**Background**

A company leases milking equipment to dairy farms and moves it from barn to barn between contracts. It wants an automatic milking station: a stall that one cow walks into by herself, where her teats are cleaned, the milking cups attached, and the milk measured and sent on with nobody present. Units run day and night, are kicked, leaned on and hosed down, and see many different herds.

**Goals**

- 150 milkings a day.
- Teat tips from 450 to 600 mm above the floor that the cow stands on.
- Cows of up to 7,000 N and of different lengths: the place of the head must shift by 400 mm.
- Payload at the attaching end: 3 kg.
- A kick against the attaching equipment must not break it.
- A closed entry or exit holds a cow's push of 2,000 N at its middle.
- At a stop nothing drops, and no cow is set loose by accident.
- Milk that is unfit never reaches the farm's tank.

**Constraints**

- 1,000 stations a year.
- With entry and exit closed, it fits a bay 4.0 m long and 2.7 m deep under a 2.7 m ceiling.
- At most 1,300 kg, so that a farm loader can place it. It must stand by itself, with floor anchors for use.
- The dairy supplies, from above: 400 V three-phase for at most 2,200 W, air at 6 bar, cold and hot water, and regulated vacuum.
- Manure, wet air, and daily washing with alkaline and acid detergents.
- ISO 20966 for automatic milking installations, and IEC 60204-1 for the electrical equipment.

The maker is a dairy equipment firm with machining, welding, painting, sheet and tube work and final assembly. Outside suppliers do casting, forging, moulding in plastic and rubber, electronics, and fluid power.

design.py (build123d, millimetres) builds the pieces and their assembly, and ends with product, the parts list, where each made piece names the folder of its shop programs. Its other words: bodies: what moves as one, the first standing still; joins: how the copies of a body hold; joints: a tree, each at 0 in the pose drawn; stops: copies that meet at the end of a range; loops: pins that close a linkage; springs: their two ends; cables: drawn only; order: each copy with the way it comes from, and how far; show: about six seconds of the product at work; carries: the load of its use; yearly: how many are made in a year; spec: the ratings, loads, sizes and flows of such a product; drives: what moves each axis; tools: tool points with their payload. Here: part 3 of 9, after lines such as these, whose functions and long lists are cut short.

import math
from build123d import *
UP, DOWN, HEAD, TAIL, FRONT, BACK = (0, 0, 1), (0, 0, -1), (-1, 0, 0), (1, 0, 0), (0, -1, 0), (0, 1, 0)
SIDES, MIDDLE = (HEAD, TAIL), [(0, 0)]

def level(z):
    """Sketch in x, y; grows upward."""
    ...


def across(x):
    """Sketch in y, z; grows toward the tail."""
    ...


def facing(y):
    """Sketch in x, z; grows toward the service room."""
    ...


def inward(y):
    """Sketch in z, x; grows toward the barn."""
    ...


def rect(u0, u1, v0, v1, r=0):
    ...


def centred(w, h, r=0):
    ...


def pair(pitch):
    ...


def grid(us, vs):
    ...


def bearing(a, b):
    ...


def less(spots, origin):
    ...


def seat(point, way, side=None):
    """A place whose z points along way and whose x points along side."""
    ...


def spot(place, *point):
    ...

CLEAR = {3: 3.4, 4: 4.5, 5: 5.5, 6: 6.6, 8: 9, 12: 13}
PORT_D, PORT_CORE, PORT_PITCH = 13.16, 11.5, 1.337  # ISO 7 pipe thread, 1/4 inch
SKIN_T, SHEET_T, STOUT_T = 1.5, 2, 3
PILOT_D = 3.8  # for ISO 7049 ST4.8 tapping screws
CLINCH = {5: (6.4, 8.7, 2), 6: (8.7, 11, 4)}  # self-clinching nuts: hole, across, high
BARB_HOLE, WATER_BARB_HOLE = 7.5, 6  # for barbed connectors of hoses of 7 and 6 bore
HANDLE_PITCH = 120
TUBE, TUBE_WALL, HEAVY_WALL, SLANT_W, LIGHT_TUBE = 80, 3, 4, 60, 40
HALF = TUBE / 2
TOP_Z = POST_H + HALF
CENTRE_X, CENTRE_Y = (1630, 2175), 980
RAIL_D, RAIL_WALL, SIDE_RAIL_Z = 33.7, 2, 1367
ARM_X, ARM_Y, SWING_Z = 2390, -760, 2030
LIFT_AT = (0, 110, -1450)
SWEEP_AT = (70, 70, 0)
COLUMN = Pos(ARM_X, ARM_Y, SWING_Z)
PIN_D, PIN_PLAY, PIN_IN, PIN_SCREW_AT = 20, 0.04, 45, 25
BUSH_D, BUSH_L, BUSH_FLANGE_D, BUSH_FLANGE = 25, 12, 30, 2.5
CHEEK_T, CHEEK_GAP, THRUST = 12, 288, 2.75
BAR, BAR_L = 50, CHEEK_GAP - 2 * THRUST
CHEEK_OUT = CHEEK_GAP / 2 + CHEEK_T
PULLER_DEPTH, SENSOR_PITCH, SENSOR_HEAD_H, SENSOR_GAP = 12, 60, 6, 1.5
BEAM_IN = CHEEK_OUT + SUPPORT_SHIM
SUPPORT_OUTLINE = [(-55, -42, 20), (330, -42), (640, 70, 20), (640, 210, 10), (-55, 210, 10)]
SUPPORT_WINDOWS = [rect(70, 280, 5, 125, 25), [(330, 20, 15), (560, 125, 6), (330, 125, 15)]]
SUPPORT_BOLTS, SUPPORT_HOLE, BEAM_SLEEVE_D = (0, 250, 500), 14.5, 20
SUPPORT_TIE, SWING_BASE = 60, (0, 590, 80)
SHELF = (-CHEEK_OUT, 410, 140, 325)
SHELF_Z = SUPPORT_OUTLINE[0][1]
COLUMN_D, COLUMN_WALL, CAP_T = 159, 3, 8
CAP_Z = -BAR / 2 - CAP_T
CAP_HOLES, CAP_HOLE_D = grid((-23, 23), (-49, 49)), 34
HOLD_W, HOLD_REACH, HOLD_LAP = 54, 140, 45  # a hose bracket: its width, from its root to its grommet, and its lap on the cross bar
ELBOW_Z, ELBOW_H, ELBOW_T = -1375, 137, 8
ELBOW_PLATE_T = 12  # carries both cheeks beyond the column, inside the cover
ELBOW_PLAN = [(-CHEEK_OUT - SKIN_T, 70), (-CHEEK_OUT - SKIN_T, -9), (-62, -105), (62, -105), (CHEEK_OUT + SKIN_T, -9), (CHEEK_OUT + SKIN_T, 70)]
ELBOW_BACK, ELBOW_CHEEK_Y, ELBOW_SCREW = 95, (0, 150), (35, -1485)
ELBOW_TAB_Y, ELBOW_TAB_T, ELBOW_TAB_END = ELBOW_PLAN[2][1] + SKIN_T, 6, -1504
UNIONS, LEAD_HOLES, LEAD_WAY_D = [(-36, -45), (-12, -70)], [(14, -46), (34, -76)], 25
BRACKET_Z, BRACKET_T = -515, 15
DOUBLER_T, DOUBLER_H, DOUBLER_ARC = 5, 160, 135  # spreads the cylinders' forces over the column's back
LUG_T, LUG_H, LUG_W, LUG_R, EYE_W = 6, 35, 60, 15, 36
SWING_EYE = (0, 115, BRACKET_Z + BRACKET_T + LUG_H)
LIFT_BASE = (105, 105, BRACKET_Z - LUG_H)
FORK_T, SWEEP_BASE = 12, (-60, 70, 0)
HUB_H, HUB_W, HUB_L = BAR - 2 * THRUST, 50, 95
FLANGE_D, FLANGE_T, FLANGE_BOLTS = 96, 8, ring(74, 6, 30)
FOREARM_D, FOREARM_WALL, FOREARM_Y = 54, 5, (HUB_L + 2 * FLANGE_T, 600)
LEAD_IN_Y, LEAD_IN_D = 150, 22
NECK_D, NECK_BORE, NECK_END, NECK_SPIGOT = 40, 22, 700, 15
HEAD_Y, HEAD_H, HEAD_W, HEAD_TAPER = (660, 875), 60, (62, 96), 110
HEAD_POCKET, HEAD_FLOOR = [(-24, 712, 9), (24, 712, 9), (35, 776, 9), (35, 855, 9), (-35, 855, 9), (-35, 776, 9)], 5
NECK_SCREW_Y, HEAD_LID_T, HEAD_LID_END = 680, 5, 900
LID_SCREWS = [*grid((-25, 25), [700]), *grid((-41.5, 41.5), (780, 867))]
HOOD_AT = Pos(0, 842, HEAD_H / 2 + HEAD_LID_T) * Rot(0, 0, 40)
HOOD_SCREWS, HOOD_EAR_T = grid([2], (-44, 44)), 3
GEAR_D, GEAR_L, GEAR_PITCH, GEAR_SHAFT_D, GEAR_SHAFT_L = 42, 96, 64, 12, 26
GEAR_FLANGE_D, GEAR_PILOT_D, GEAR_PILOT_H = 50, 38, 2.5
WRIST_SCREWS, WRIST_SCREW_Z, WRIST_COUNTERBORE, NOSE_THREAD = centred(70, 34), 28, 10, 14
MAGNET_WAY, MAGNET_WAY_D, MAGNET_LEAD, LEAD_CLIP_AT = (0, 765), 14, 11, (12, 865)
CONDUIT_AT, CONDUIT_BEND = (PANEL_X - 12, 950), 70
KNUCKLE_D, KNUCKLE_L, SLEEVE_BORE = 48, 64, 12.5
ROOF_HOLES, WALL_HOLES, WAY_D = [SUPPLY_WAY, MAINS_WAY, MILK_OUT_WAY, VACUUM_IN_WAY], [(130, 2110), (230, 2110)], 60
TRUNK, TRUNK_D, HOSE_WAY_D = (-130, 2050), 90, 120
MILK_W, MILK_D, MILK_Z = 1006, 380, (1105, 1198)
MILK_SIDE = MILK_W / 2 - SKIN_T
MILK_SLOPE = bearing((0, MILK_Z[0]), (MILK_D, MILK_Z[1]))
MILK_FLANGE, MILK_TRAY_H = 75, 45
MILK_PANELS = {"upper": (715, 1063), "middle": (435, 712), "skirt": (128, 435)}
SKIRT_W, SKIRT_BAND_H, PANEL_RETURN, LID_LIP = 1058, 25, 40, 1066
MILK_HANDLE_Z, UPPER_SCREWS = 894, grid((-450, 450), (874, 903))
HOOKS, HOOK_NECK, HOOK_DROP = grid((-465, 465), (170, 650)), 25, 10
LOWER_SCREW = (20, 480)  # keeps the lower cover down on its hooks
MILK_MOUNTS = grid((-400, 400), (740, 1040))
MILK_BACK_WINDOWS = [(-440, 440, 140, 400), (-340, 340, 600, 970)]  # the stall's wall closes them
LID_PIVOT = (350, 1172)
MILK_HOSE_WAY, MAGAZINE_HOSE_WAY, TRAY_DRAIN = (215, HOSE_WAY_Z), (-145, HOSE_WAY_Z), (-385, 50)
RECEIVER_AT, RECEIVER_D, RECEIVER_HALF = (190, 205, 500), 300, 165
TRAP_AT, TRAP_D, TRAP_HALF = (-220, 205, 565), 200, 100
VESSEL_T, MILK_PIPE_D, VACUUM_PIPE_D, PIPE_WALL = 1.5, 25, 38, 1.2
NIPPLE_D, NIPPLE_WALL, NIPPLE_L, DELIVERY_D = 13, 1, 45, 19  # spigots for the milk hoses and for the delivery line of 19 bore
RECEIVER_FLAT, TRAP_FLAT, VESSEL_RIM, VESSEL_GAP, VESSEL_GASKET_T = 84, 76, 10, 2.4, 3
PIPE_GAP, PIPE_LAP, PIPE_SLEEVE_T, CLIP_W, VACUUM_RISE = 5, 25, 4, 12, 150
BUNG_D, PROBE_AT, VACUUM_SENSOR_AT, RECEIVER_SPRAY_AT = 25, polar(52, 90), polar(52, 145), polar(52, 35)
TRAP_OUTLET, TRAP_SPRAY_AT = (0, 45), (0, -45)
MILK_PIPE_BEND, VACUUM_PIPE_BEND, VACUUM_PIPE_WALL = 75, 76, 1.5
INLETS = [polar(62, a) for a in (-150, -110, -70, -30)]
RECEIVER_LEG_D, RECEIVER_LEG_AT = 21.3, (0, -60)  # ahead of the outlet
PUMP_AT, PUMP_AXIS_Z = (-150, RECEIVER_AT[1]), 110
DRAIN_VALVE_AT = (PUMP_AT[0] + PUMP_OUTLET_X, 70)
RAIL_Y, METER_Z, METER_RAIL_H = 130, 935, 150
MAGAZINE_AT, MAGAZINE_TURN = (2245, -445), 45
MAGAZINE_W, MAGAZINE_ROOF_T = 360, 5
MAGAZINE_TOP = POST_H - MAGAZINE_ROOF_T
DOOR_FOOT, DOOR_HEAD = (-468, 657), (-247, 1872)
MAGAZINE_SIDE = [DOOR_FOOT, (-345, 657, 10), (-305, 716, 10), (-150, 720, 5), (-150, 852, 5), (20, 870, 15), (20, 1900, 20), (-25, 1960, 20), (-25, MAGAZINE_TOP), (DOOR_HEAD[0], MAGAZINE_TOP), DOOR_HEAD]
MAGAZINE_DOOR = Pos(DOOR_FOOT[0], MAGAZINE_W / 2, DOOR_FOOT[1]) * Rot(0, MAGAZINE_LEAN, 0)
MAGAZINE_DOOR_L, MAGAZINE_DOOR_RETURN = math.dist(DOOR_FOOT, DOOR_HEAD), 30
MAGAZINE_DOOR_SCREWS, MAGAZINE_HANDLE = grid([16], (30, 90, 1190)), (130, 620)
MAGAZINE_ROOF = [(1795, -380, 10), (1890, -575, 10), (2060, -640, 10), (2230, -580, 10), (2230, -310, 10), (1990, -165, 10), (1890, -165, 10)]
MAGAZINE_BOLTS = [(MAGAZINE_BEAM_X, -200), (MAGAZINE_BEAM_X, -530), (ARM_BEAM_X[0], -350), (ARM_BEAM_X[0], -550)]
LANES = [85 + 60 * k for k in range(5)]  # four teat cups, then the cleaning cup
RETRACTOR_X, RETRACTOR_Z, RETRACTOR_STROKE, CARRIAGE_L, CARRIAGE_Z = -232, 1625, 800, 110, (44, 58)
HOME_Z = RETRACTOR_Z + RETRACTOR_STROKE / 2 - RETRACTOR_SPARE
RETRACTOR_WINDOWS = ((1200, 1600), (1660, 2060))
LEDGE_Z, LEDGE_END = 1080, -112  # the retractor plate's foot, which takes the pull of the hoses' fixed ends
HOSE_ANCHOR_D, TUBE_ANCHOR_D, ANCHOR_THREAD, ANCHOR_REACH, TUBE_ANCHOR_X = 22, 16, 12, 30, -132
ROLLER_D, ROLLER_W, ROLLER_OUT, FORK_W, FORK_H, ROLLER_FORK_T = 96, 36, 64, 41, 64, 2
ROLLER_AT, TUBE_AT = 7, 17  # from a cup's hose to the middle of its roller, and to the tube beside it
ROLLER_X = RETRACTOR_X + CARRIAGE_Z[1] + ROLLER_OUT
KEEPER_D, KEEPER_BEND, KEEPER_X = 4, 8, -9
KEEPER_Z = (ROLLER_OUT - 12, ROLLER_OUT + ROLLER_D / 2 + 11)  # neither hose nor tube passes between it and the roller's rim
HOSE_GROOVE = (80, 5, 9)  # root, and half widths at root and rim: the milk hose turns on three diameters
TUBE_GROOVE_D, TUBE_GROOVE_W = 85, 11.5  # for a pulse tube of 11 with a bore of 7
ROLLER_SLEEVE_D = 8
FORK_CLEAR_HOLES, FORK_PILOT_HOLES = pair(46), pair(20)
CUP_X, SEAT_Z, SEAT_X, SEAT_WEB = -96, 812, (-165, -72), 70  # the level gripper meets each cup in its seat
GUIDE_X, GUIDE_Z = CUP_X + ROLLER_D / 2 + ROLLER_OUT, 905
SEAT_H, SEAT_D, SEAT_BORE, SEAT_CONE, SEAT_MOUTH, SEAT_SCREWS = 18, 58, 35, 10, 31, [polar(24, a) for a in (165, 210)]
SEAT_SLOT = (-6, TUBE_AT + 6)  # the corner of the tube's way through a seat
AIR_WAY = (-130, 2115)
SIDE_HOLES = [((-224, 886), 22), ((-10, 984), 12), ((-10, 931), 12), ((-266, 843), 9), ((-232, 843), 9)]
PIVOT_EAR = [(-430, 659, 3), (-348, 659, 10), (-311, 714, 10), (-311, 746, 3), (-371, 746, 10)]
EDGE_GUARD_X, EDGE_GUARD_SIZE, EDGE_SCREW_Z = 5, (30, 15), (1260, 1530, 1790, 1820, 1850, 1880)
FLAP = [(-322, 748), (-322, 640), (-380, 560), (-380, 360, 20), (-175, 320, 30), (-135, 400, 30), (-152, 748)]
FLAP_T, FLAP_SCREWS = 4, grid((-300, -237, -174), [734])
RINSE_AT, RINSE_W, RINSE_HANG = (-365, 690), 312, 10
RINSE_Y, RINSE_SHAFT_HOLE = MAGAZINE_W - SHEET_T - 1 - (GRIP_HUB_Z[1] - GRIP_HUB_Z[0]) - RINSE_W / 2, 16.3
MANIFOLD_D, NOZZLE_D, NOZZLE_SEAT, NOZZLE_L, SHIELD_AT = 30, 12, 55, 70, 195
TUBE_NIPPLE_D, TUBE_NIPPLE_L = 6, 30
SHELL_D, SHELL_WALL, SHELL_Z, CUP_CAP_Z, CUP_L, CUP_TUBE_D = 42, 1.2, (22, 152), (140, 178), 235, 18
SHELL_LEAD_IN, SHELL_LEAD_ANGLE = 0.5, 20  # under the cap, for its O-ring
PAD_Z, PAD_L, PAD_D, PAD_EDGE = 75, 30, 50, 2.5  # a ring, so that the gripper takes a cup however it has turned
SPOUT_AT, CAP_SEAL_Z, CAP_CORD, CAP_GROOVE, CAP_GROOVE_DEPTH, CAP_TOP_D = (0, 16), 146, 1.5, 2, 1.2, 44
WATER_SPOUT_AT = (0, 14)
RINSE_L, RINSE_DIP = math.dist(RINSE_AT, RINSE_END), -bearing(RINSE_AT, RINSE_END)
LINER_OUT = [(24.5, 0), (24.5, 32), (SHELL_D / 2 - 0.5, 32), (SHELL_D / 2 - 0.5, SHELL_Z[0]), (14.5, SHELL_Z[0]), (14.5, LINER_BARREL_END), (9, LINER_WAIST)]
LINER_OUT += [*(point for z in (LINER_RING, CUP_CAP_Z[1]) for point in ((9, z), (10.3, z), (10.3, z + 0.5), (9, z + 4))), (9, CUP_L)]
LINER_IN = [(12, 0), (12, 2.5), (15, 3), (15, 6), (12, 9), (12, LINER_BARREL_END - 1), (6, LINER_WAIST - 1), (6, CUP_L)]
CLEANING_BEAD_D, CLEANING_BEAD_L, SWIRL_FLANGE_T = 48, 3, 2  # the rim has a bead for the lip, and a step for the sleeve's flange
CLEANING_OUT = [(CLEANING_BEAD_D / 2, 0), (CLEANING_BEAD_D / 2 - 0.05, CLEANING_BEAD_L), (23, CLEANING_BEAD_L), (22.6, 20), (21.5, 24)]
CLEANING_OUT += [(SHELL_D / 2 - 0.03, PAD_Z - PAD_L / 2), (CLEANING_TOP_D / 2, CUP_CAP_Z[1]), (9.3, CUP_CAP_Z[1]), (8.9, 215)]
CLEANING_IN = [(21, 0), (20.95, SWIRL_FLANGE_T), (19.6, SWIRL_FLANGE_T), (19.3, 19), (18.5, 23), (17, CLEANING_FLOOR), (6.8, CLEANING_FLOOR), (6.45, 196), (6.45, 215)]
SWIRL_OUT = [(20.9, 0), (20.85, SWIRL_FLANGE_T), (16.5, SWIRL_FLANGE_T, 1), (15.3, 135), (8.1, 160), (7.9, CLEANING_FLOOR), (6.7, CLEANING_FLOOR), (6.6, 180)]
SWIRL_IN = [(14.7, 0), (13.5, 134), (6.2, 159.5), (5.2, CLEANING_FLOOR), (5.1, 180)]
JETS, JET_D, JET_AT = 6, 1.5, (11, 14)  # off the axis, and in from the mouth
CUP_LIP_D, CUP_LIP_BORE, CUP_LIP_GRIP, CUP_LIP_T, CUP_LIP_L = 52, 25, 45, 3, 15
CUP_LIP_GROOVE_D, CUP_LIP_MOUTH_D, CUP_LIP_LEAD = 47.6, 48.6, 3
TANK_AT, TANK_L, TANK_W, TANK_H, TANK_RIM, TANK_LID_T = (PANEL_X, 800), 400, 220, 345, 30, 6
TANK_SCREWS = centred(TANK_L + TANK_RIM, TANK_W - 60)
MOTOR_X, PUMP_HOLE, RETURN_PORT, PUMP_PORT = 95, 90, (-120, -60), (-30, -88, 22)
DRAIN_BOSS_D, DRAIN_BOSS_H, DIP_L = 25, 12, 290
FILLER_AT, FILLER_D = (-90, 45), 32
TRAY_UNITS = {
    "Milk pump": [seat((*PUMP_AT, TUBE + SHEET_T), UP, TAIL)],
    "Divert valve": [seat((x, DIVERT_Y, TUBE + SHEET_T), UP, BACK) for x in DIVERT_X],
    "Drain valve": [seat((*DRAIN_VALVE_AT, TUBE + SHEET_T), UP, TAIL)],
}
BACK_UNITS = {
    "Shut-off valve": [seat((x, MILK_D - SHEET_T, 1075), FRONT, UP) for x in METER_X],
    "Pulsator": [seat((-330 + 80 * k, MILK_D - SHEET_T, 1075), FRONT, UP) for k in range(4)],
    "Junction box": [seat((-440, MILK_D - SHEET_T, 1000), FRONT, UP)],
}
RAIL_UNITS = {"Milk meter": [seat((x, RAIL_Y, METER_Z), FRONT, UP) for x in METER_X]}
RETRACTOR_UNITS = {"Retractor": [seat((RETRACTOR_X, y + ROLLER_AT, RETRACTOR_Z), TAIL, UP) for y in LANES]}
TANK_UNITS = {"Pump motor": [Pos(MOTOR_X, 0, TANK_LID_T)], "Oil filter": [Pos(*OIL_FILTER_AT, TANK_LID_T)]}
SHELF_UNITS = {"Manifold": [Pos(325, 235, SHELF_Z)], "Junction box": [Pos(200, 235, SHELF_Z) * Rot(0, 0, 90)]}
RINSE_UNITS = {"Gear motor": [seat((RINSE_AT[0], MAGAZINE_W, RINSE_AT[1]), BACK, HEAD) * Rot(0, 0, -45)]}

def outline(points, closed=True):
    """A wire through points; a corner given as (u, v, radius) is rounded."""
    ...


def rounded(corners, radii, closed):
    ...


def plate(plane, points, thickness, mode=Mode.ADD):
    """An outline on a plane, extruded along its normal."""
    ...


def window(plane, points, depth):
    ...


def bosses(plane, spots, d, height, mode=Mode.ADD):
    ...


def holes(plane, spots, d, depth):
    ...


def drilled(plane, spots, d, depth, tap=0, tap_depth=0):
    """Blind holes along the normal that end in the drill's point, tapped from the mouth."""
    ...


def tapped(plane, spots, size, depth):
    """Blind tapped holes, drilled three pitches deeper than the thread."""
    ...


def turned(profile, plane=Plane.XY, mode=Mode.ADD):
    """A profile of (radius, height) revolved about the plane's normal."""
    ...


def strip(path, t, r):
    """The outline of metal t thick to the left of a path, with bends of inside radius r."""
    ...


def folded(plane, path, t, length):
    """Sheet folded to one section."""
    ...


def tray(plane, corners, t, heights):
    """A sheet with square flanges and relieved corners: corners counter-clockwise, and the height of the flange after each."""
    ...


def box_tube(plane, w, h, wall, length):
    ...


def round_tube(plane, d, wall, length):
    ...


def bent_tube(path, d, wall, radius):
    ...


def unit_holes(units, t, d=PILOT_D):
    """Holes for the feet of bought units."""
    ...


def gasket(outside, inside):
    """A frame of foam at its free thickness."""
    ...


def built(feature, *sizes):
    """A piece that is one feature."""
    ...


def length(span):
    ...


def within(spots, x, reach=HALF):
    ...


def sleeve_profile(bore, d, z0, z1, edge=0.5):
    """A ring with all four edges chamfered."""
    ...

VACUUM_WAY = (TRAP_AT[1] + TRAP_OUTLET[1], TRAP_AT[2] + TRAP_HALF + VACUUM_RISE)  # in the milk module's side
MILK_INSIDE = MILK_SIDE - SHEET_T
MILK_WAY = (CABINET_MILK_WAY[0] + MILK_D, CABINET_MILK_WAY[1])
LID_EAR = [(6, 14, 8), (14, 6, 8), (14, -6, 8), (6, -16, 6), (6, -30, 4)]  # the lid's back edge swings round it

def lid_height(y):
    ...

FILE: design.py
def milk_side(hand):
    """A side wall with a flange across the front; hand is 1 on the tail side and -1 on the head side."""
    t, x = SHEET_T, hand * MILK_SIDE
    path = [(x - hand * MILK_FLANGE, SKIN_T), (x, SKIN_T), (x, MILK_D)]
    folded(level(TUBE), path[::hand], t, MILK_Z[1] - TUBE)
    side = across(-MILK_W)
    under = lambda y: lid_height(y) - SKIN_T / math.cos(math.radians(MILK_SLOPE))
    window(side, [(-1, LID_LIP - 3), (14, LID_LIP - 3), (14, under(14)), (LID_PIVOT[0] - 5, under(LID_PIVOT[0] - 5)), *[(LID_PIVOT[0] + y, LID_PIVOT[1] + z, r) for y, z, r in LID_EAR], (MILK_D, LID_PIVOT[1] + LID_EAR[-1][1]), (MILK_D, MILK_Z[1]), (-1, MILK_Z[1])], 2 * MILK_W)
    holes(side, [LID_PIVOT], 5, 2 * MILK_W)
    holes(facing(SKIN_T), UPPER_SCREWS, PILOT_D, -t)
    for u, z in within(HOOKS, x, MILK_FLANGE):
        window(facing(SKIN_T), rect(u - t, u + t, z, z + HOOK_NECK + HOOK_DROP + 2), -t)


def make_milk_head_side():
    with BuildPart() as piece:
        milk_side(-1)
        holes(across(-MILK_SIDE), [MILK_WAY], HOSE_WAY_D, SHEET_T)
        holes(across(-MILK_SIDE), [VACUUM_WAY], WAY_D, SHEET_T)
    return piece.part


def make_milk_tail_side():
    with BuildPart() as piece:
        milk_side(1)
        holes(across(MILK_SIDE), [MILK_HOSE_WAY], HOSE_WAY_D, -SHEET_T)
        holes(across(MILK_SIDE), [LOWER_SCREW], PILOT_D, -SHEET_T)
    return piece.part


def make_milk_back():
    with BuildPart() as piece:
        plate(facing(MILK_D), rect(-MILK_INSIDE, MILK_INSIDE, TUBE, LID_PIVOT[1] - 14), SHEET_T)
        holes(facing(MILK_D), MILK_MOUNTS, CLEAR[5], SHEET_T)
        for opening in MILK_BACK_WINDOWS:
            window(facing(MILK_D), rect(*opening, 40), SHEET_T)
        unit_holes(BACK_UNITS, SHEET_T)
    return piece.part


def make_milk_tray():
    with BuildPart() as piece:
        tray(level(TUBE), rect(-MILK_INSIDE, MILK_INSIDE, SKIN_T + SHEET_T, MILK_D - SHEET_T), SHEET_T, [MILK_TRAY_H] * 4)
        unit_holes(TRAY_UNITS, SHEET_T, CLINCH[5][0])
        holes(level(TUBE), [TRAY_DRAIN], WAY_D, SHEET_T)
        holes(level(TUBE), [DRAIN_VALVE_AT], NIPPLE_D + 2, SHEET_T)
    return piece.part


def front_panel(width, span, depth):
    side = width / 2
    folded(level(span[0]), [(-side, depth), (-side, 0), (side, 0), (side, depth)], SKIN_T, length(span))

def make_upper_panel():
    with BuildPart() as piece:
        front_panel(MILK_W, MILK_PANELS["upper"], PANEL_RETURN)
        holes(facing(0), UPPER_SCREWS, CLEAR[5], -SKIN_T)
        holes(facing(0), [(0, MILK_HANDLE_Z + s) for s, _ in pair(HANDLE_PITCH)], CLEAR[6], -SKIN_T)
    return piece.part


def make_middle_panel():
    with BuildPart() as piece:
        front_panel(MILK_W, MILK_PANELS["middle"], PANEL_RETURN)
        holes(across(MILK_SIDE), [LOWER_SCREW], CLEAR[5], SKIN_T)
    return piece.part


def make_panel_hook():
    """Skirt and middle panel are welded into one cover. It hangs on these, and lifts off once the upper panel and one screw are out."""
    throat, nose = SHEET_T + 0.3, 12
    return built(plate, across(-SHEET_T / 2), [(0, 0), (throat, 0), (throat, -HOOK_DROP / 2), (throat + 2, -HOOK_DROP), (nose, -HOOK_DROP, 3), (nose, HOOK_NECK, 3), (0, HOOK_NECK)], SHEET_T)


def make_skirt():
    return built(front_panel, SKIRT_W, MILK_PANELS["skirt"], 3 * PANEL_RETURN)


def make_skirt_band():
    return built(plate, facing(0), rect(-SKIRT_W / 2 + 4, SKIRT_W / 2 - 4, -SKIRT_BAND_H, 0), SKIN_T)


LID_PATH = [(MILK_D - 15, lid_height(MILK_D - 15)), (0, MILK_Z[0], 8), (0, LID_LIP)]
LID_OFFSET = (lid_height(LID_PIVOT[0]) - LID_PIVOT[1]) * math.cos(math.radians(MILK_SLOPE))
LID_REST = (MILK_D + HALF, SIDE_RAIL_Z)  # open, the lid leans past upright on the side rail
LID_SWING = round(90 + MILK_SLOPE - bearing(LID_PIVOT, LID_REST) + math.degrees(math.acos((LID_OFFSET + RAIL_D / 2) / math.dist(LID_PIVOT, LID_REST))), 1)


def make_milk_lid():
    return built(folded, across(-MILK_SIDE - 1), LID_PATH, SKIN_T, 2 * MILK_SIDE + 2)


def make_lid_end():
    with BuildPart() as piece:
        back = LID_PATH[0][0]
        plate(across(0), [*LID_PATH[:1], (0, MILK_Z[0], 9.5), (0, LID_LIP), (60, LID_LIP + 8), (back, LID_PIVOT[1] - 16, 10)], SKIN_T)
        holes(across(0), [LID_PIVOT], CLEAR[5], SKIN_T)
    return piece.part


def make_meter_rail():
    with BuildPart() as piece:
        z0, z1 = METER_Z - METER_RAIL_H / 2 - 5, METER_Z + METER_RAIL_H / 2 + 5
        folded(across(-MILK_INSIDE), [(RAIL_Y + 20, z1), (RAIL_Y, z1), (RAIL_Y, z0), (RAIL_Y + 20, z0)], SHEET_T, 2 * MILK_INSIDE)
        unit_holes(RAIL_UNITS, SHEET_T)
    return piece.part


def dish(d, flat, depth, hole):
    """The outside of half a vessel, from its centre hole to the rim that the clamp takes."""
    rim = depth - VESSEL_GAP / 2 - VESSEL_T
    return [(hole / 2, 0), (flat, 0, d * 0.1), (d / 2, depth * 0.3, d * 0.1), (d / 2, rim, 2 * VESSEL_T), (d / 2 + VESSEL_RIM, rim)]


RECEIVER, TRAP = (RECEIVER_D, RECEIVER_FLAT, RECEIVER_HALF), (TRAP_D, TRAP_FLAT, TRAP_HALF)


def vessel_half(vessel, hole):
    turned(strip(dish(*vessel, hole), VESSEL_T, 0))


def top_holes(spots, d):
    """A vessel's top is spun the other way up."""
    holes(Plane.XY, [(x, -y) for x, y in spots], d, VESSEL_T)


def make_receiver_bowl():
    return built(vessel_half, RECEIVER, MILK_PIPE_D)


def make_receiver_top():
    with BuildPart() as piece:
        vessel_half(RECEIVER, VACUUM_PIPE_D)
        top_holes(INLETS, NIPPLE_D)
        top_holes([PROBE_AT, VACUUM_SENSOR_AT, RECEIVER_SPRAY_AT], BUNG_D)
    return piece.part


def make_trap_bowl():
    return built(vessel_half, TRAP, NIPPLE_D)


def make_trap_top():
    with BuildPart() as piece:
        vessel_half(TRAP, VACUUM_PIPE_D)
        top_holes([TRAP_OUTLET], VACUUM_PIPE_D)
        top_holes([TRAP_SPRAY_AT], BUNG_D)
    return piece.part


def make_nipple():
    return built(round_tube, Plane.XY, NIPPLE_D, NIPPLE_WALL, NIPPLE_L)


def vessel_bracket(d, y):
    plate(Plane.XY, [(-d * 0.3, d * 0.3), (d * 0.3, d * 0.3), (d * 0.4, MILK_D - SHEET_T - y), (-d * 0.4, MILK_D - SHEET_T - y)], STOUT_T)
    holes(Plane.XY, MIDDLE, d, STOUT_T)


def make_receiver_bracket():
    return built(vessel_bracket, RECEIVER_D, RECEIVER_AT[1])


RECEIVER_LEG_L = RECEIVER_AT[2] - RECEIVER_HALF - TUBE - SHEET_T


def make_receiver_leg():
    """Stands on the tray and bears the receiver's weight; the brackets steady it."""
    return built(round_tube, Plane.XY, RECEIVER_LEG_D, RAIL_WALL, RECEIVER_LEG_L)


def make_trap_bracket():
    return built(vessel_bracket, TRAP_D, TRAP_AT[1])


PUMP_INLET = (PUMP_AT[0] + 190, PUMP_AT[1], TUBE + SHEET_T + PUMP_AXIS_Z)
MILK_PIPE = [(0, 0, VESSEL_T), (0, 0, PUMP_INLET[2] - RECEIVER_AT[2] + RECEIVER_HALF), tuple(Vector(PUMP_INLET) - Vector(RECEIVER_AT) + Vector(PIPE_GAP, 0, RECEIVER_HALF))]
VACUUM_REACH = (RECEIVER_AT[0] - TRAP_AT[0] - PIPE_GAP) / 2
VACUUM_PIPE = [(0, 0, -VESSEL_T), (0, 0, VACUUM_RISE), (-VACUUM_REACH, 0, VACUUM_RISE)]


def make_milk_pipe():
    return built(bent_tube, MILK_PIPE, MILK_PIPE_D, PIPE_WALL, MILK_PIPE_BEND)


def make_vacuum_pipe():
    return built(bent_tube, VACUUM_PIPE, VACUUM_PIPE_D, VACUUM_PIPE_WALL, VACUUM_PIPE_BEND)


# ---------------------------------------------------------------- magazine: x toward the cow, y across, from its near front corner

MAGAZINE_DOOR_SPOTS = [(p.X, p.Z) for p in (spot(MAGAZINE_DOOR, x, 0, z) for x, z in MAGAZINE_DOOR_SCREWS)]
MAGAZINE_INSIDE = MAGAZINE_W - 2 * SHEET_T


def magazine_side():
    plate(facing(0), MAGAZINE_SIDE, -SHEET_T)
    holes(facing(0), MAGAZINE_DOOR_SPOTS, PILOT_D, -SHEET_T)
    holes(facing(0), FLAP_SCREWS, CLEAR[5], -SHEET_T)


def make_near_wall():
    with BuildPart() as piece:
        magazine_side()
        holes(facing(0), [RINSE_AT], CLEAR[8], -SHEET_T)
        holes(facing(0), grid([EDGE_GUARD_X], EDGE_SCREW_Z), CLEAR[5], -SHEET_T)
        for place, d in SIDE_HOLES:
            holes(facing(0), [place], d, -SHEET_T)
    return piece.part


def make_pivot_ear():
    with BuildPart() as piece:
        plate(facing(0), PIVOT_EAR, SHEET_T)
        holes(facing(0), [RINSE_AT], CLEAR[8], SHEET_T)
    return piece.part


def make_edge_guard():
    """Keeps the hoses off the near wall's cut edge."""
    with BuildPart() as piece:
        (w, t), lap = EDGE_GUARD_SIZE, 18
        plate(facing(0), rect(-w / 2, w / 2, EDGE_SCREW_Z[0] - lap, EDGE_SCREW_Z[-1] + lap), -t)
        holes(facing(0), grid([0], EDGE_SCREW_Z), PILOT_D, -t)
    return piece.part


HOSE_X = ROLLER_X - ROLLER_D / 2
HOSE_ANCHORS, TUBE_ANCHORS = grid([HOSE_X], LANES), [(TUBE_ANCHOR_X, y + TUBE_AT) for y in LANES]


def make_far_wall():
    with BuildPart() as piece:
        magazine_side()
        holes(facing(0), [MAGAZINE_HOSE_WAY], HOSE_WAY_D, -SHEET_T)
        holes(facing(0), [AIR_WAY], WAY_D, -SHEET_T)
        holes(facing(0), [RINSE_AT], GEAR_PILOT_D + 0.2, -SHEET_T)
        holes(facing(0), [(ROLLER_X, HOME_Z)], 14, -SHEET_T)  # the way in for the last roller's axle
        unit_holes({"Gear motor": [Pos(0, SHEET_T - MAGAZINE_W, 0) * RINSE_UNITS["Gear motor"][0]]}, SHEET_T, CLINCH[5][0])
    return piece.part


def make_magazine_header():
    return built(plate, across(0), rect(0, MAGAZINE_W, 0, MAGAZINE_TOP - DOOR_HEAD[1] - 5), -SHEET_T)


def make_retractor_plate():
    with BuildPart() as piece:
        back = RETRACTOR_X - STOUT_T
        folded(facing(MAGAZINE_W - SHEET_T), [(back, MAGAZINE_TOP), (back, LEDGE_Z), (LEDGE_END, LEDGE_Z)], STOUT_T, MAGAZINE_INSIDE)
        unit_holes(RETRACTOR_UNITS, STOUT_T, CLINCH[5][0])
        holes(across(RETRACTOR_X), grid([32], (1350, 1650, 1950)), 40, -STOUT_T)
        for z in RETRACTOR_WINDOWS:
            window(across(RETRACTOR_X), rect(LANES[0] - 10, LANES[-1] - 10, *z, 25), -STOUT_T)
        for spots, d in ((HOSE_ANCHORS, HOSE_ANCHOR_D), (TUBE_ANCHORS, TUBE_ANCHOR_D)):
            holes(level(LEDGE_Z), spots, d + 0.5, STOUT_T)
    return piece.part


def make_magazine_roof():
    with BuildPart() as piece:
        plate(Plane.XY, [(x - MAGAZINE_AT[0], y - MAGAZINE_AT[1], r) for x, y, r in MAGAZINE_ROOF], MAGAZINE_ROOF_T)
        holes(Plane.XY, less(MAGAZINE_BOLTS, MAGAZINE_AT), CLEAR[8], MAGAZINE_ROOF_T)
        window(Rot(0, 0, MAGAZINE_TURN) * Plane.XY, rect(-200, -70, 60, 300, 25), MAGAZINE_ROOF_T)
    return piece.part


def make_magazine_door():
    with BuildPart() as piece:
        side, face = MAGAZINE_W / 2 + SKIN_T, -2 * SKIN_T
        folded(Plane.XY, [(MAGAZINE_DOOR_RETURN, side), (face, side), (face, -side), (MAGAZINE_DOOR_RETURN, -side)], SKIN_T, MAGAZINE_DOOR_L)
        holes(facing(side), MAGAZINE_DOOR_SCREWS, CLEAR[5], 2 * side)
        holes(across(face), [(MAGAZINE_HANDLE[0], MAGAZINE_HANDLE[1] + s) for s, _ in pair(HANDLE_PITCH)], CLEAR[6], SKIN_T)
    return piece.part


GUIDE_FORKS = [seat((GUIDE_X, y + ROLLER_AT, GUIDE_Z), HEAD, UP) for y in LANES]


def seat_slot(x, y):
    """Open toward the cow: hose and tube swing out of it round the guide roller, and touch no fixed edge."""
    r, far = SEAT_BORE / 2, y + SEAT_SLOT[1]
    return [(x - r, y - r, r), (x + SEAT_D, y - r), (x + SEAT_D, far), (x - r, far, r)]


def make_seat_plate():
    with BuildPart() as piece:
        folded(facing(MAGAZINE_W - SHEET_T), [(SEAT_X[0], SEAT_Z + SEAT_WEB), (SEAT_X[0], SEAT_Z), (SEAT_X[1], SEAT_Z)], STOUT_T, MAGAZINE_INSIDE)
        for y in LANES:
            window(level(SEAT_Z), seat_slot(CUP_X, y), STOUT_T)
            holes(level(SEAT_Z), less(SEAT_SCREWS, (-CUP_X, -y)), CLEAR[4], STOUT_T)
    return piece.part


def make_guide_plate():
    with BuildPart() as piece:
        x, low, high = GUIDE_X + STOUT_T, GUIDE_Z - FORK_H / 2, GUIDE_Z + ROLLER_D / 2 + 10
        folded(facing(MAGAZINE_W - SHEET_T), [(x, low), (x, high), (x - 30, high)], STOUT_T, MAGAZINE_INSIDE)
        for place in GUIDE_FORKS:
            holes(Plane(place), FORK_PILOT_HOLES, CLEAR[5], -STOUT_T)
    return piece.part


def make_cup_seat():
    """Its cone centres the cup as it comes home."""
    with BuildPart() as piece:
        a, r = SEAT_BORE / 2, SEAT_D / 2
        turned([(a + SEAT_CONE, -SEAT_H), (r, -SEAT_H), (r, 0), (a, 0), (a, SEAT_CONE - SEAT_H)])
        window(Plane.XY, rect(0, SEAT_D, -SEAT_MOUTH / 2, SEAT_MOUTH / 2), -SEAT_H)
        window(Plane.XY, rect(SEAT_SLOT[0], SEAT_D, 0, SEAT_SLOT[1]), -SEAT_H)
        tapped(Plane.XY.reverse(), [(x, -y) for x, y in SEAT_SCREWS], 4, 8.5)
    return piece.part


def make_roller_fork():
    with BuildPart() as piece:
        side, t = FORK_W / 2, ROLLER_FORK_T
        folded(across(-FORK_H / 2), [(-side, ROLLER_OUT + 12), (-side, 0), (side, 0), (side, ROLLER_OUT + 12)], t, FORK_H)
        for way in (-1, 1):
            window(facing(side), [(way * FORK_H / 2, 14), (way * FORK_H / 2, 2 * ROLLER_OUT), (way * 12, 2 * ROLLER_OUT), (way * 12, ROLLER_OUT + 12)], FORK_W)
        holes(Plane.XY, FORK_CLEAR_HOLES, CLEAR[5], t)
        holes(Plane.XY, FORK_PILOT_HOLES, PILOT_D, t)
        holes(facing(side), [(0, ROLLER_OUT)], CLINCH[6][0], t)
        holes(facing(-side), [(0, ROLLER_OUT)], CLEAR[6], -t)
    return piece.part


KEEPER_PATH = [(KEEPER_X, way * (FORK_W + KEEPER_D) / 2, z) for way in (-1, 1) for z in KEEPER_Z[::-way]]


def make_hose_keeper():
    """A wire hoop round the roller, welded to the fork's cheeks."""
    with BuildPart() as piece:
        corners = [Vector(p) for p in KEEPER_PATH]
        with BuildSketch(Plane(corners[0])) as section:
            Circle(KEEPER_D / 2)
        sweep(section.sketch, rounded(corners, [0, KEEPER_BEND, KEEPER_BEND, 0], False))
    return piece.part


TUBE_GROOVE = [TUBE_AT + z for z, _ in pair(TUBE_GROOVE_W)]


def make_hose_roller():
    """A groove for the milk hose at z = 0, and one for the tube beside it."""
    r, bore, floor = ROLLER_D / 2, ROLLER_SLEEVE_D / 2 + 0.1, TUBE_GROOVE_D / 2
    (low, _), (high, _), (root, narrow, wide), (first, last) = *less(pair(ROLLER_W), (-ROLLER_AT, 0)), HOSE_GROOVE, TUBE_GROOVE
    grooves = [(r, -wide), (root / 2, -narrow), (root / 2, narrow), (r, wide), (r, first), (floor, first), (floor, last), (r, last)]
    return built(turned, [(bore, low), (r, low), *grooves, (r, high), (bore, high)])


def make_splash_flap():
    with BuildPart() as piece:
        plate(facing(0), FLAP, -FLAP_T)
        holes(facing(0), FLAP_SCREWS, CLEAR[5], -FLAP_T)
    return piece.part


def make_flap_strip():
    with BuildPart() as piece:
        plate(facing(0), centred(FLAP_SCREWS[2][0] - FLAP_SCREWS[0][0] + 24, 22, 3), -SHEET_T)
        holes(facing(0), less(FLAP_SCREWS, FLAP_SCREWS[1]), CLEAR[5], -SHEET_T)
    return piece.part


RINSE_LANES = [y - RINSE_Y for y in LANES]
RINSE_BACK = -22


def make_rinse_frame():
    with BuildPart() as piece:
        side = RINSE_W / 2
        folded(level(-RINSE_L - 22), [(22, side), (RINSE_BACK, side), (RINSE_BACK, -side), (22, -side)], SHEET_T, RINSE_L + 40)
        window(across(RINSE_BACK), rect(-side + 16, side - 16, -RINSE_L - 40, -170, 10), SHEET_T)
        window(across(RINSE_BACK), rect(-side + 16, side - 16, -35, 40, 10), SHEET_T)
        holes(facing(side), MIDDLE, RINSE_SHAFT_HOLE, SHEET_T)
        holes(inward(-side), MIDDLE, BUSH_D, SHEET_T)  # a polymer bush runs on the pivot
    return piece.part


def make_rinse_shield():
    with BuildPart() as piece:
        side = RINSE_W / 2 - SHEET_T
        folded(across(RINSE_BACK + 8), [(-side, 22), (-side, 0), (side, 0), (side, 22)], SKIN_T, 150)
    return piece.part


MANIFOLD_END, MANIFOLD_WALL_Y = RINSE_W / 2 - SHEET_T, sum(RINSE_LANES[-2:]) / 2
TUBE_NIPPLE_Y = [*RINSE_LANES[:-1], MANIFOLD_END - 26]  # the last stands clear of the frame's flange


def manifold(y0, y1, lanes, tubes):
    """A length of tube with a hole for each nozzle, and one for a thin tube behind it."""
    round_tube(inward(y0), MANIFOLD_D, TUBE_WALL, y1 - y0)
    holes(across(0), grid(lanes, [0]), NOZZLE_D, MANIFOLD_D)
    holes(across(0), grid(tubes, [0]), TUBE_NIPPLE_D, -MANIFOLD_D)


def make_rinse_manifold():
    with BuildPart() as piece:
        manifold(-MANIFOLD_END, MANIFOLD_WALL_Y, RINSE_LANES[:-1], TUBE_NIPPLE_Y[:-1])
        holes(across(0), MIDDLE, NIPPLE_D, -MANIFOLD_D)
    return piece.part


def make_manifold_wall():
    """Keeps the cleaning cup's nozzle apart from those of the teat cups."""
    return built(bosses, Plane.XY, MIDDLE, MANIFOLD_D, STOUT_T)


def make_short_manifold():
    return built(manifold, MANIFOLD_WALL_Y + STOUT_T, MANIFOLD_END, RINSE_LANES[-1:], TUBE_NIPPLE_Y[-1:])


def make_tube_nipple():
    return built(round_tube, Plane.XY, TUBE_NIPPLE_D, NIPPLE_WALL, TUBE_NIPPLE_L)


def make_rinse_nozzle():
    r, foot_z, lip = NOZZLE_D / 2 - 0.05, MANIFOLD_D / 2, LINER_IN[0][0] + 0.3
    cone = [(lip + 2, NOZZLE_SEAT - 6), (lip + 2, NOZZLE_SEAT - 4), (lip - 4, NOZZLE_SEAT + 8), (5, NOZZLE_L)]
    return built(turned, [(3, 9), (r - 0.6, 9), (r, 10), (r, foot_z), (10, foot_z), (10, NOZZLE_SEAT - 16), *cone, (3, NOZZLE_L)])


RINSE_PIVOT_L, RINSE_PIVOT_HEAD = RINSE_Y - RINSE_W / 2 + BUSH_FLANGE + 0.3, 26


def make_rinse_pivot():
    """Its head keeps the bush in the rinse frame."""
    with BuildPart() as piece:
        r, head = (PIN_D - PIN_PLAY) / 2, RINSE_PIVOT_HEAD / 2
        turned([(0, 0), (r - 0.5, 0), (r, 0.5), (r, RINSE_PIVOT_L), (head, RINSE_PIVOT_L), (head, RINSE_PIVOT_L + 5), (0, RINSE_PIVOT_L + 5)])
        tapped(Plane.XY, MIDDLE, 8, 16)
    return piece.part


def make_cup_shell():
    (z0, z1), a, b = SHELL_Z, SHELL_D / 2 - SHELL_WALL, SHELL_D / 2
    lead = SHELL_LEAD_IN / math.tan(math.radians(SHELL_LEAD_ANGLE))
    return built(turned, [(a, z0), (b, z0), (b, z1 - lead), (b - SHELL_LEAD_IN, z1), (a, z1)])


def make_cup_pad():
    a, b, side = SHELL_D / 2 + 0.03, PAD_D / 2, PAD_L / 2
    return built(turned, [(a, -side), (b - PAD_EDGE, -side), (b, PAD_EDGE - side), (b, side - PAD_EDGE), (b - PAD_EDGE, side), (a, side)])


def make_liner():
    return built(turned, LINER_OUT + LINER_IN[::-1])


def make_cup_cap():
    with BuildPart() as piece:
        (z0, z1), r, rim, neck, room = CUP_CAP_Z, SHELL_D / 2 + 0.1, SHELL_Z[1], CUP_TUBE_D / 2 - 0.5, SHELL_D / 2 - SHELL_WALL
        floor, low, high = SHELL_D / 2 + CAP_GROOVE_DEPTH, CAP_SEAL_Z - CAP_GROOVE / 2, CAP_SEAL_Z + CAP_GROOVE / 2
        turned([(r + 0.5, z0), (24, z0), (24, z1 - 7), (CAP_TOP_D / 2, z1), (neck, z1), (neck, z1 - 8), (room, z1 - 8), (room, rim), (r, rim), (r, high), (floor, high), (floor, low), (r, low), (r, z0 + 0.5)])
        holes(level(z1), [SPOUT_AT], BARB_HOLE, -8)
    return piece.part


def make_cleaning_cup():
    with BuildPart() as piece:
        turned(CLEANING_OUT + CLEANING_IN[::-1])
        holes(level(CUP_CAP_Z[1]), [WATER_SPOUT_AT], WATER_BARB_HOLE, -WATER_SPOUT_L)  # water and air come in here
    return piece.part


JET_PLANES = [Plane(Rot(0, 0, 360 * k / JETS) * across(SWIRL_OUT[2][0]).location) for k in range(JETS)]


def make_swirl_sleeve():
    """Warm water and air pass between it and the cup, and swirl round the teat's root from its jets; air alone then dries the teat."""
    with BuildPart() as piece:
        turned(SWIRL_OUT + SWIRL_IN[::-1])  # its flange is welded on the cup's step by ultrasound; the energy director is drawn melted down
        for plane in JET_PLANES:
            holes(plane, [JET_AT], JET_D, -JET_AT[0])
    return piece.part


CUP_LIP_OUT = [(CUP_LIP_D / 2, 0), (CUP_LIP_D / 2, CUP_LIP_L, 2)]
CUP_LIP_GROOVE = (CUP_LIP_L - CUP_LIP_T - CLEANING_BEAD_L, CUP_LIP_L - CUP_LIP_T)
CUP_LIP_IN = [(CUP_LIP_MOUTH_D / 2, 0), *grid([CUP_LIP_GRIP / 2], (CUP_LIP_LEAD, CUP_LIP_GROOVE[0])), *grid([CUP_LIP_GROOVE_D / 2], CUP_LIP_GROOVE), *grid([CUP_LIP_BORE / 2], (CUP_LIP_GROOVE[1], CUP_LIP_L))]


def make_cup_lip():
    """Snaps over the cleaning cup's bead, and closes round the teat or the rinse nozzle."""
    return built(turned, CUP_LIP_OUT + CUP_LIP_IN[::-1])


# ---------------------------------------------------------------- oil tank


def make_tank_lid():
    with BuildPart() as piece:
        plate(Plane.XY, centred(CENTRE_X[1] - CENTRE_X[0] + HALF, TANK_W + 10, 8), TANK_LID_T)
        (x, y), = less([CONDUIT_AT], TANK_AT)
        plate(Plane.XY, rect(x - RAIL_D, x + RAIL_D, 0, y + RAIL_D, 15), TANK_LID_T)
        holes(Plane.XY, [(x, y)], RAIL_D + 0.3, TANK_LID_T)
        holes(Plane.XY, TANK_SCREWS, 6, TANK_LID_T)
        holes(Plane.XY, [(MOTOR_X, 0)], PUMP_HOLE, TANK_LID_T)
        holes(Plane.XY, [RETURN_PORT], PORT_D, TANK_LID_T)
        holes(Plane.XY, [FILLER_AT], FILLER_D, TANK_LID_T)
        unit_holes(TANK_UNITS, TANK_LID_T, 5)
    return piece.part


def make_tank_gasket():
    return built(gasket, centred(TANK_L + 16, TANK_W + 8, 3), centred(TANK_L - 12, TANK_W - 16, 3))


TANK_PATH = [(-TANK_L / 2, 0), (-TANK_L / 2, -TANK_H), (TANK_L / 2, -TANK_H), (TANK_L / 2, 0)]


def make_tank_wrap():
    with BuildPart() as piece:
        x = TANK_L / 2
        folded(facing(TANK_W / 2), [(-x - TANK_RIM, -SHEET_T), (-x, -SHEET_T), *TANK_PATH[1:3], (x, -SHEET_T), (x + TANK_RIM, -SHEET_T)], SHEET_T, TANK_W)
        holes(Plane.XY, TANK_SCREWS, CLEAR[6], -SHEET_T)
        holes(level(-TANK_H), MIDDLE, CLEAR[12], SHEET_T)
    return piece.part


def make_drain_boss():
    return built(round_tube, Plane.XY, DRAIN_BOSS_D, (DRAIN_BOSS_D - 12) / 2, DRAIN_BOSS_H)


def make_tank_end():
    return built(plate, facing(0), strip(TANK_PATH, SHEET_T, SHEET_T)[len(TANK_PATH):], SHEET_T)


# ---------------------------------------------------------------- arm support and column: from the swing axis

SUPPORT_BOLT_Z = TOP_Z - SWING_Z
SUPPORT_BOLT_SEATS = [COLUMN * seat((way[0] * (BEAM_IN + TUBE), y, SUPPORT_BOLT_Z), way) for way in SIDES for y in SUPPORT_BOLTS]
J2_Y, J2_Z = LIFT_AT[1:]

def make_support_cheek():
    with BuildPart() as piece:
        plate(across(0), SUPPORT_OUTLINE, CHEEK_T)
        for opening in SUPPORT_WINDOWS:
            window(across(0), opening, CHEEK_T)
        holes(across(0), MIDDLE, BUSH_D, CHEEK_T)
        holes(across(0), pair(SENSOR_PITCH), 5, CHEEK_T)
        holes(across(0), grid(SUPPORT_BOLTS, [SUPPORT_BOLT_Z]), SUPPORT_HOLE, CHEEK_T)
    return piece.part


def make_support_tie():
    return built(box_tube, across(-CHEEK_GAP / 2), SUPPORT_TIE, SUPPORT_TIE, HEAVY_WALL, CHEEK_GAP)


def make_valve_shelf():
    with BuildPart() as piece:
        x0, x1, y0, y1 = SHELF
        folded(across(x0), [(y1, SHELF_Z), (y0, SHELF_Z), (y0, SHELF_Z - 22)], STOUT_T, x1 - x0)
        unit_holes(SHELF_UNITS, STOUT_T, CLINCH[5][0])
    return piece.part


def make_eye_lug():
    with BuildPart() as piece:
        plate(across(0), [(-LUG_W / 2, -LUG_H), (LUG_W / 2, -LUG_H), (LUG_R - 2, LUG_R, LUG_R - 2), (2 - LUG_R, LUG_R, LUG_R - 2)], LUG_T)
        holes(across(0), MIDDLE, 12, LUG_T)
    return piece.part


def make_pivot_bar():
    with BuildPart() as piece:
        plate(across(-BAR_L / 2), centred(BAR, BAR), BAR_L)
        for way in (-1, 1):
            drilled(Plane((way * BAR_L / 2, 0, 0), z_dir=(-way, 0, 0)), MIDDLE, PIN_D, PIN_IN + 3)
        holes(Plane.XY, pair(BAR_L - 2 * PIN_SCREW_AT), CLEAR[6], BAR)
    return piece.part


def pivot_pin(z0, z1, screw_z):
    """A pin with a cross thread, and a thread in its upper end for a puller or a sensor's magnet."""
    r = (PIN_D - PIN_PLAY) / 2
    turned([(0, z0), (r - 1, z0), (r, z0 + 1), (r, z1 - 0.5), (r - 0.5, z1), (0, z1)])
    tapped(level(z1).reverse(), MIDDLE, 8, PULLER_DEPTH)
    holes(across(-PIN_D), [(0, screw_z)], 6, 2 * PIN_D)


PIN_SUNK = 0.5
PIN_OUT = THRUST + CHEEK_T - PIN_SUNK


def make_stub_pin():
    return built(pivot_pin, -PIN_IN, PIN_OUT, -PIN_SCREW_AT)


def make_sweep_pin():
    return built(pivot_pin, -HUB_H / 2 - PIN_OUT, HUB_H / 2 + PIN_OUT, 0)


def make_column_cap():
    with BuildPart() as piece:
        bosses(Plane.XY, MIDDLE, COLUMN_D, CAP_T)
        holes(Plane.XY, CAP_HOLES, CAP_HOLE_D, CAP_T)
    return piece.part


def make_hose_bracket():
    """Its grommet holds hoses and leads beside the joint that they cross."""
    with BuildPart() as piece:
        r = HOLD_W / 2
        plate(Plane.XY, [(-HOLD_REACH, -r), (r, -r, r), (r, r, r), (-HOLD_REACH, r)], -CAP_T)
        holes(Plane.XY, MIDDLE, CAP_HOLE_D, -CAP_T)
    return piece.part


def make_column():
    return built(round_tube, Plane.XY, COLUMN_D, COLUMN_WALL, CAP_Z - ELBOW_Z)


def make_column_doubler():
    r = COLUMN_D / 2
    with BuildPart() as piece:
        with BuildSketch(Plane.XZ) as section:
            add(Face(outline(rect(r, r + DOUBLER_T, -DOUBLER_H / 2, DOUBLER_H / 2))))
        revolve(section.sketch, Axis.Z, DOUBLER_ARC)
    return piece.part


def make_cylinder_bracket():
    with BuildPart() as piece:
        x, y = LIFT_BASE[0] + EYE_W / 2 + 2 * LUG_T, SWING_EYE[1] + LUG_W / 2 + 5
        plate(Plane.XY, [(-38, 0), (COLUMN_D / 2 - 8, 0), (x, 65, 10), (x, y, 10), (-38, y, 10)], BRACKET_T)
        holes(Plane.XY, MIDDLE, COLUMN_D + 2 * DOUBLER_T, BRACKET_T)
    return piece.part


def make_elbow_plate():
    with BuildPart() as piece:
        inside = strip(ELBOW_PLAN, SKIN_T, SKIN_T)[len(ELBOW_PLAN):]
        plate(Plane.XY, [(CHEEK_OUT, ELBOW_BACK, 10), *inside[1:-1], (-CHEEK_OUT, ELBOW_BACK, 10)], -ELBOW_PLATE_T)
        holes(Plane.XY, MIDDLE, COLUMN_D - 20, -ELBOW_PLATE_T)
    return piece.part


def make_elbow_cheek():
    with BuildPart() as piece:
        (y0, y1), top = (y - J2_Y for y in ELBOW_CHEEK_Y), ELBOW_Z - ELBOW_PLATE_T - J2_Z
        plate(across(0), [(y0, top), (y0, -50, 10), (y1, -50, 25), (y1, 30, 20), (ELBOW_BACK - J2_Y - 10, top)], CHEEK_T)
        holes(across(0), MIDDLE, BUSH_D, CHEEK_T)
        holes(across(0), [(0, u) for u, v in pair(SENSOR_PITCH)] + less([ELBOW_SCREW], (J2_Y, J2_Z)), 5, CHEEK_T)
    return piece.part


def make_elbow_tab():
    with BuildPart() as piece:
        plate(facing(0), rect(-50, 50, ELBOW_TAB_END - ELBOW_Z, -ELBOW_PLATE_T), -ELBOW_TAB_T)
        holes(facing(0), [(0, ELBOW_SCREW[1] - ELBOW_Z)], 5, -ELBOW_TAB_T)
    return piece.part


def make_union_plate():
    with BuildPart() as piece:
        plate(Plane.XY, rect(-55, 55, ELBOW_TAB_Y + 3, -25, 8), -ELBOW_T)
        holes(Plane.XY, UNIONS, PORT_D, -ELBOW_T)
        holes(Plane.XY, LEAD_HOLES, LEAD_WAY_D, -ELBOW_T)
    return piece.part


def make_elbow_cover():
    with BuildPart() as piece:
        folded(level(-ELBOW_H), ELBOW_PLAN, SKIN_T, ELBOW_H)
        z = ELBOW_SCREW[1] - ELBOW_Z
        holes(across(-CHEEK_GAP), [(ELBOW_SCREW[0], z)], CLEAR[5], 2 * CHEEK_GAP)
        holes(facing(ELBOW_TAB_Y), [(0, z)], CLEAR[5], SKIN_T)
    return piece.part


# ---------------------------------------------------------------- forearm and head: y along the forearm, from the sweep axis


def make_sweep_fork():
    with BuildPart() as piece:
        (x0, y), x1 = SWEEP_BASE[:2], SWEEP_AT[0] + SENSOR_PITCH / 2 + 12
        plate(Plane.XY, [(x0 - 22, -BAR / 2 + 7, 5), (x1, -BAR / 2 + 7, 5), (x1, y + 28, 22), (SWEEP_AT[0] - 42, y + 28, 22), (5, 45, 20), (x0 + 22, y + 20, 14), (x0 - 22, y + 20, 20)], FORK_T)
        holes(Plane.XY, [SWEEP_AT[:2]], BUSH_D, FORK_T)
        holes(Plane.XY, [SWEEP_BASE[:2]], 12, FORK_T)
        holes(Plane.XY, [(SWEEP_AT[0] + u, y) for u, v in pair(SENSOR_PITCH)], 5, FORK_T)
    return piece.part


def make_eye_spacer():
    return built(turned, sleeve_profile(SLEEVE_BORE, 20, 0, (BAR - EYE_W) / 2, 0.3))


def make_forearm_hub():
    with BuildPart() as piece:
        r = HUB_W / 2
        plate(level(-HUB_H / 2), [(-r, -r, r), (r, -r, r), (r, HUB_L), (-r, HUB_L)], HUB_H)
        holes(level(-HUB_H / 2), MIDDLE, PIN_D, HUB_H)
        holes(across(0), MIDDLE, CLEAR[6], HUB_W)
    return piece.part


def make_hub_flange():
    with BuildPart() as piece:
        bosses(Plane.XY, MIDDLE, FLANGE_D, FLANGE_T)
        holes(Plane.XY, FLANGE_BOLTS, 8, FLANGE_T)
    return piece.part


def make_tube_flange():
    with BuildPart() as piece:
        bosses(Plane.XY, MIDDLE, FLANGE_D, FLANGE_T)
        holes(Plane.XY, FLANGE_BOLTS, CLEAR[8], FLANGE_T)
        holes(Plane.XY, MIDDLE, FOREARM_D - 14, FLANGE_T)
    return piece.part


def make_forearm():
    with BuildPart() as piece:
        round_tube(inward(0), FOREARM_D, FOREARM_WALL, length(FOREARM_Y))
        holes(across(0), [(LEAD_IN_Y - FOREARM_Y[0], 0)], LEAD_IN_D, FOREARM_D)  # in the side, where lifting strains the tube least
    return piece.part


def make_neck():
    with BuildPart() as piece:
        end, r, plug = NECK_END - FOREARM_Y[1], (NECK_D - 0.05) / 2, FOREARM_D / 2 - FOREARM_WALL - 0.1
        turned([(NECK_BORE / 2, -NECK_SPIGOT), (plug - 1, -NECK_SPIGOT), (plug, 1 - NECK_SPIGOT), (plug, 0), (FOREARM_D / 2, 0), (FOREARM_D / 2, 8), (r, 18), (r, end - 1), (r - 1, end), (NECK_BORE / 2, end)])
        holes(across(-NECK_D), [(0, NECK_SCREW_Y - FOREARM_Y[1])], 6, 2 * NECK_D)
    return piece.part


def head_plan(end):
    side = [(HEAD_W[0] / 2, HEAD_Y[0], 4), (HEAD_W[0] / 2, NECK_END, 60), (HEAD_W[1] / 2, HEAD_Y[0] + HEAD_TAPER, 60), (HEAD_W[1] / 2, end, 2)]
    return side + [(-x, y, r) for x, y, r in side[::-1]]


HEAD_AT = Pos(0, -HEAD_Y[0], 0)


def make_head():
    with BuildPart() as piece:
        top = HEAD_AT * level(HEAD_H / 2)
        plate(top, head_plan(HEAD_Y[1]), -HEAD_H)
        window(top, HEAD_POCKET, HEAD_FLOOR - HEAD_H)
        holes(inward(0), MIDDLE, NECK_D, NECK_END - HEAD_Y[0])
        holes(inward(0), MIDDLE, NECK_BORE, HEAD_POCKET[0][1] - HEAD_Y[0] + 10)
        holes(top, [MAGNET_WAY], MAGNET_WAY_D, -HEAD_H)  # the magnet's lead goes out here, and water drains
        tapped(HEAD_AT * level(-HEAD_H / 2), [LEAD_CLIP_AT], 4, 10)
        nose = facing(length(HEAD_Y))
        holes(nose, MIDDLE, GEAR_D + 1, HEAD_Y[1] - HEAD_POCKET[3][1] + 10)
        tapped(nose, pair(GEAR_PITCH) + WRIST_SCREWS, 5, NOSE_THREAD)
        tapped(top.reverse(), [(x, -y) for x, y in LID_SCREWS], 4, 8)
        holes(across(-HEAD_W[1]), [(NECK_SCREW_Y - HEAD_Y[0], 0)], CLEAR[6], 2 * HEAD_W[1])
    return piece.part


LID_UNDER_HOOD = [tuple(spot(HOOD_AT, x, y, 0))[:2] for x, y in HOOD_SCREWS]
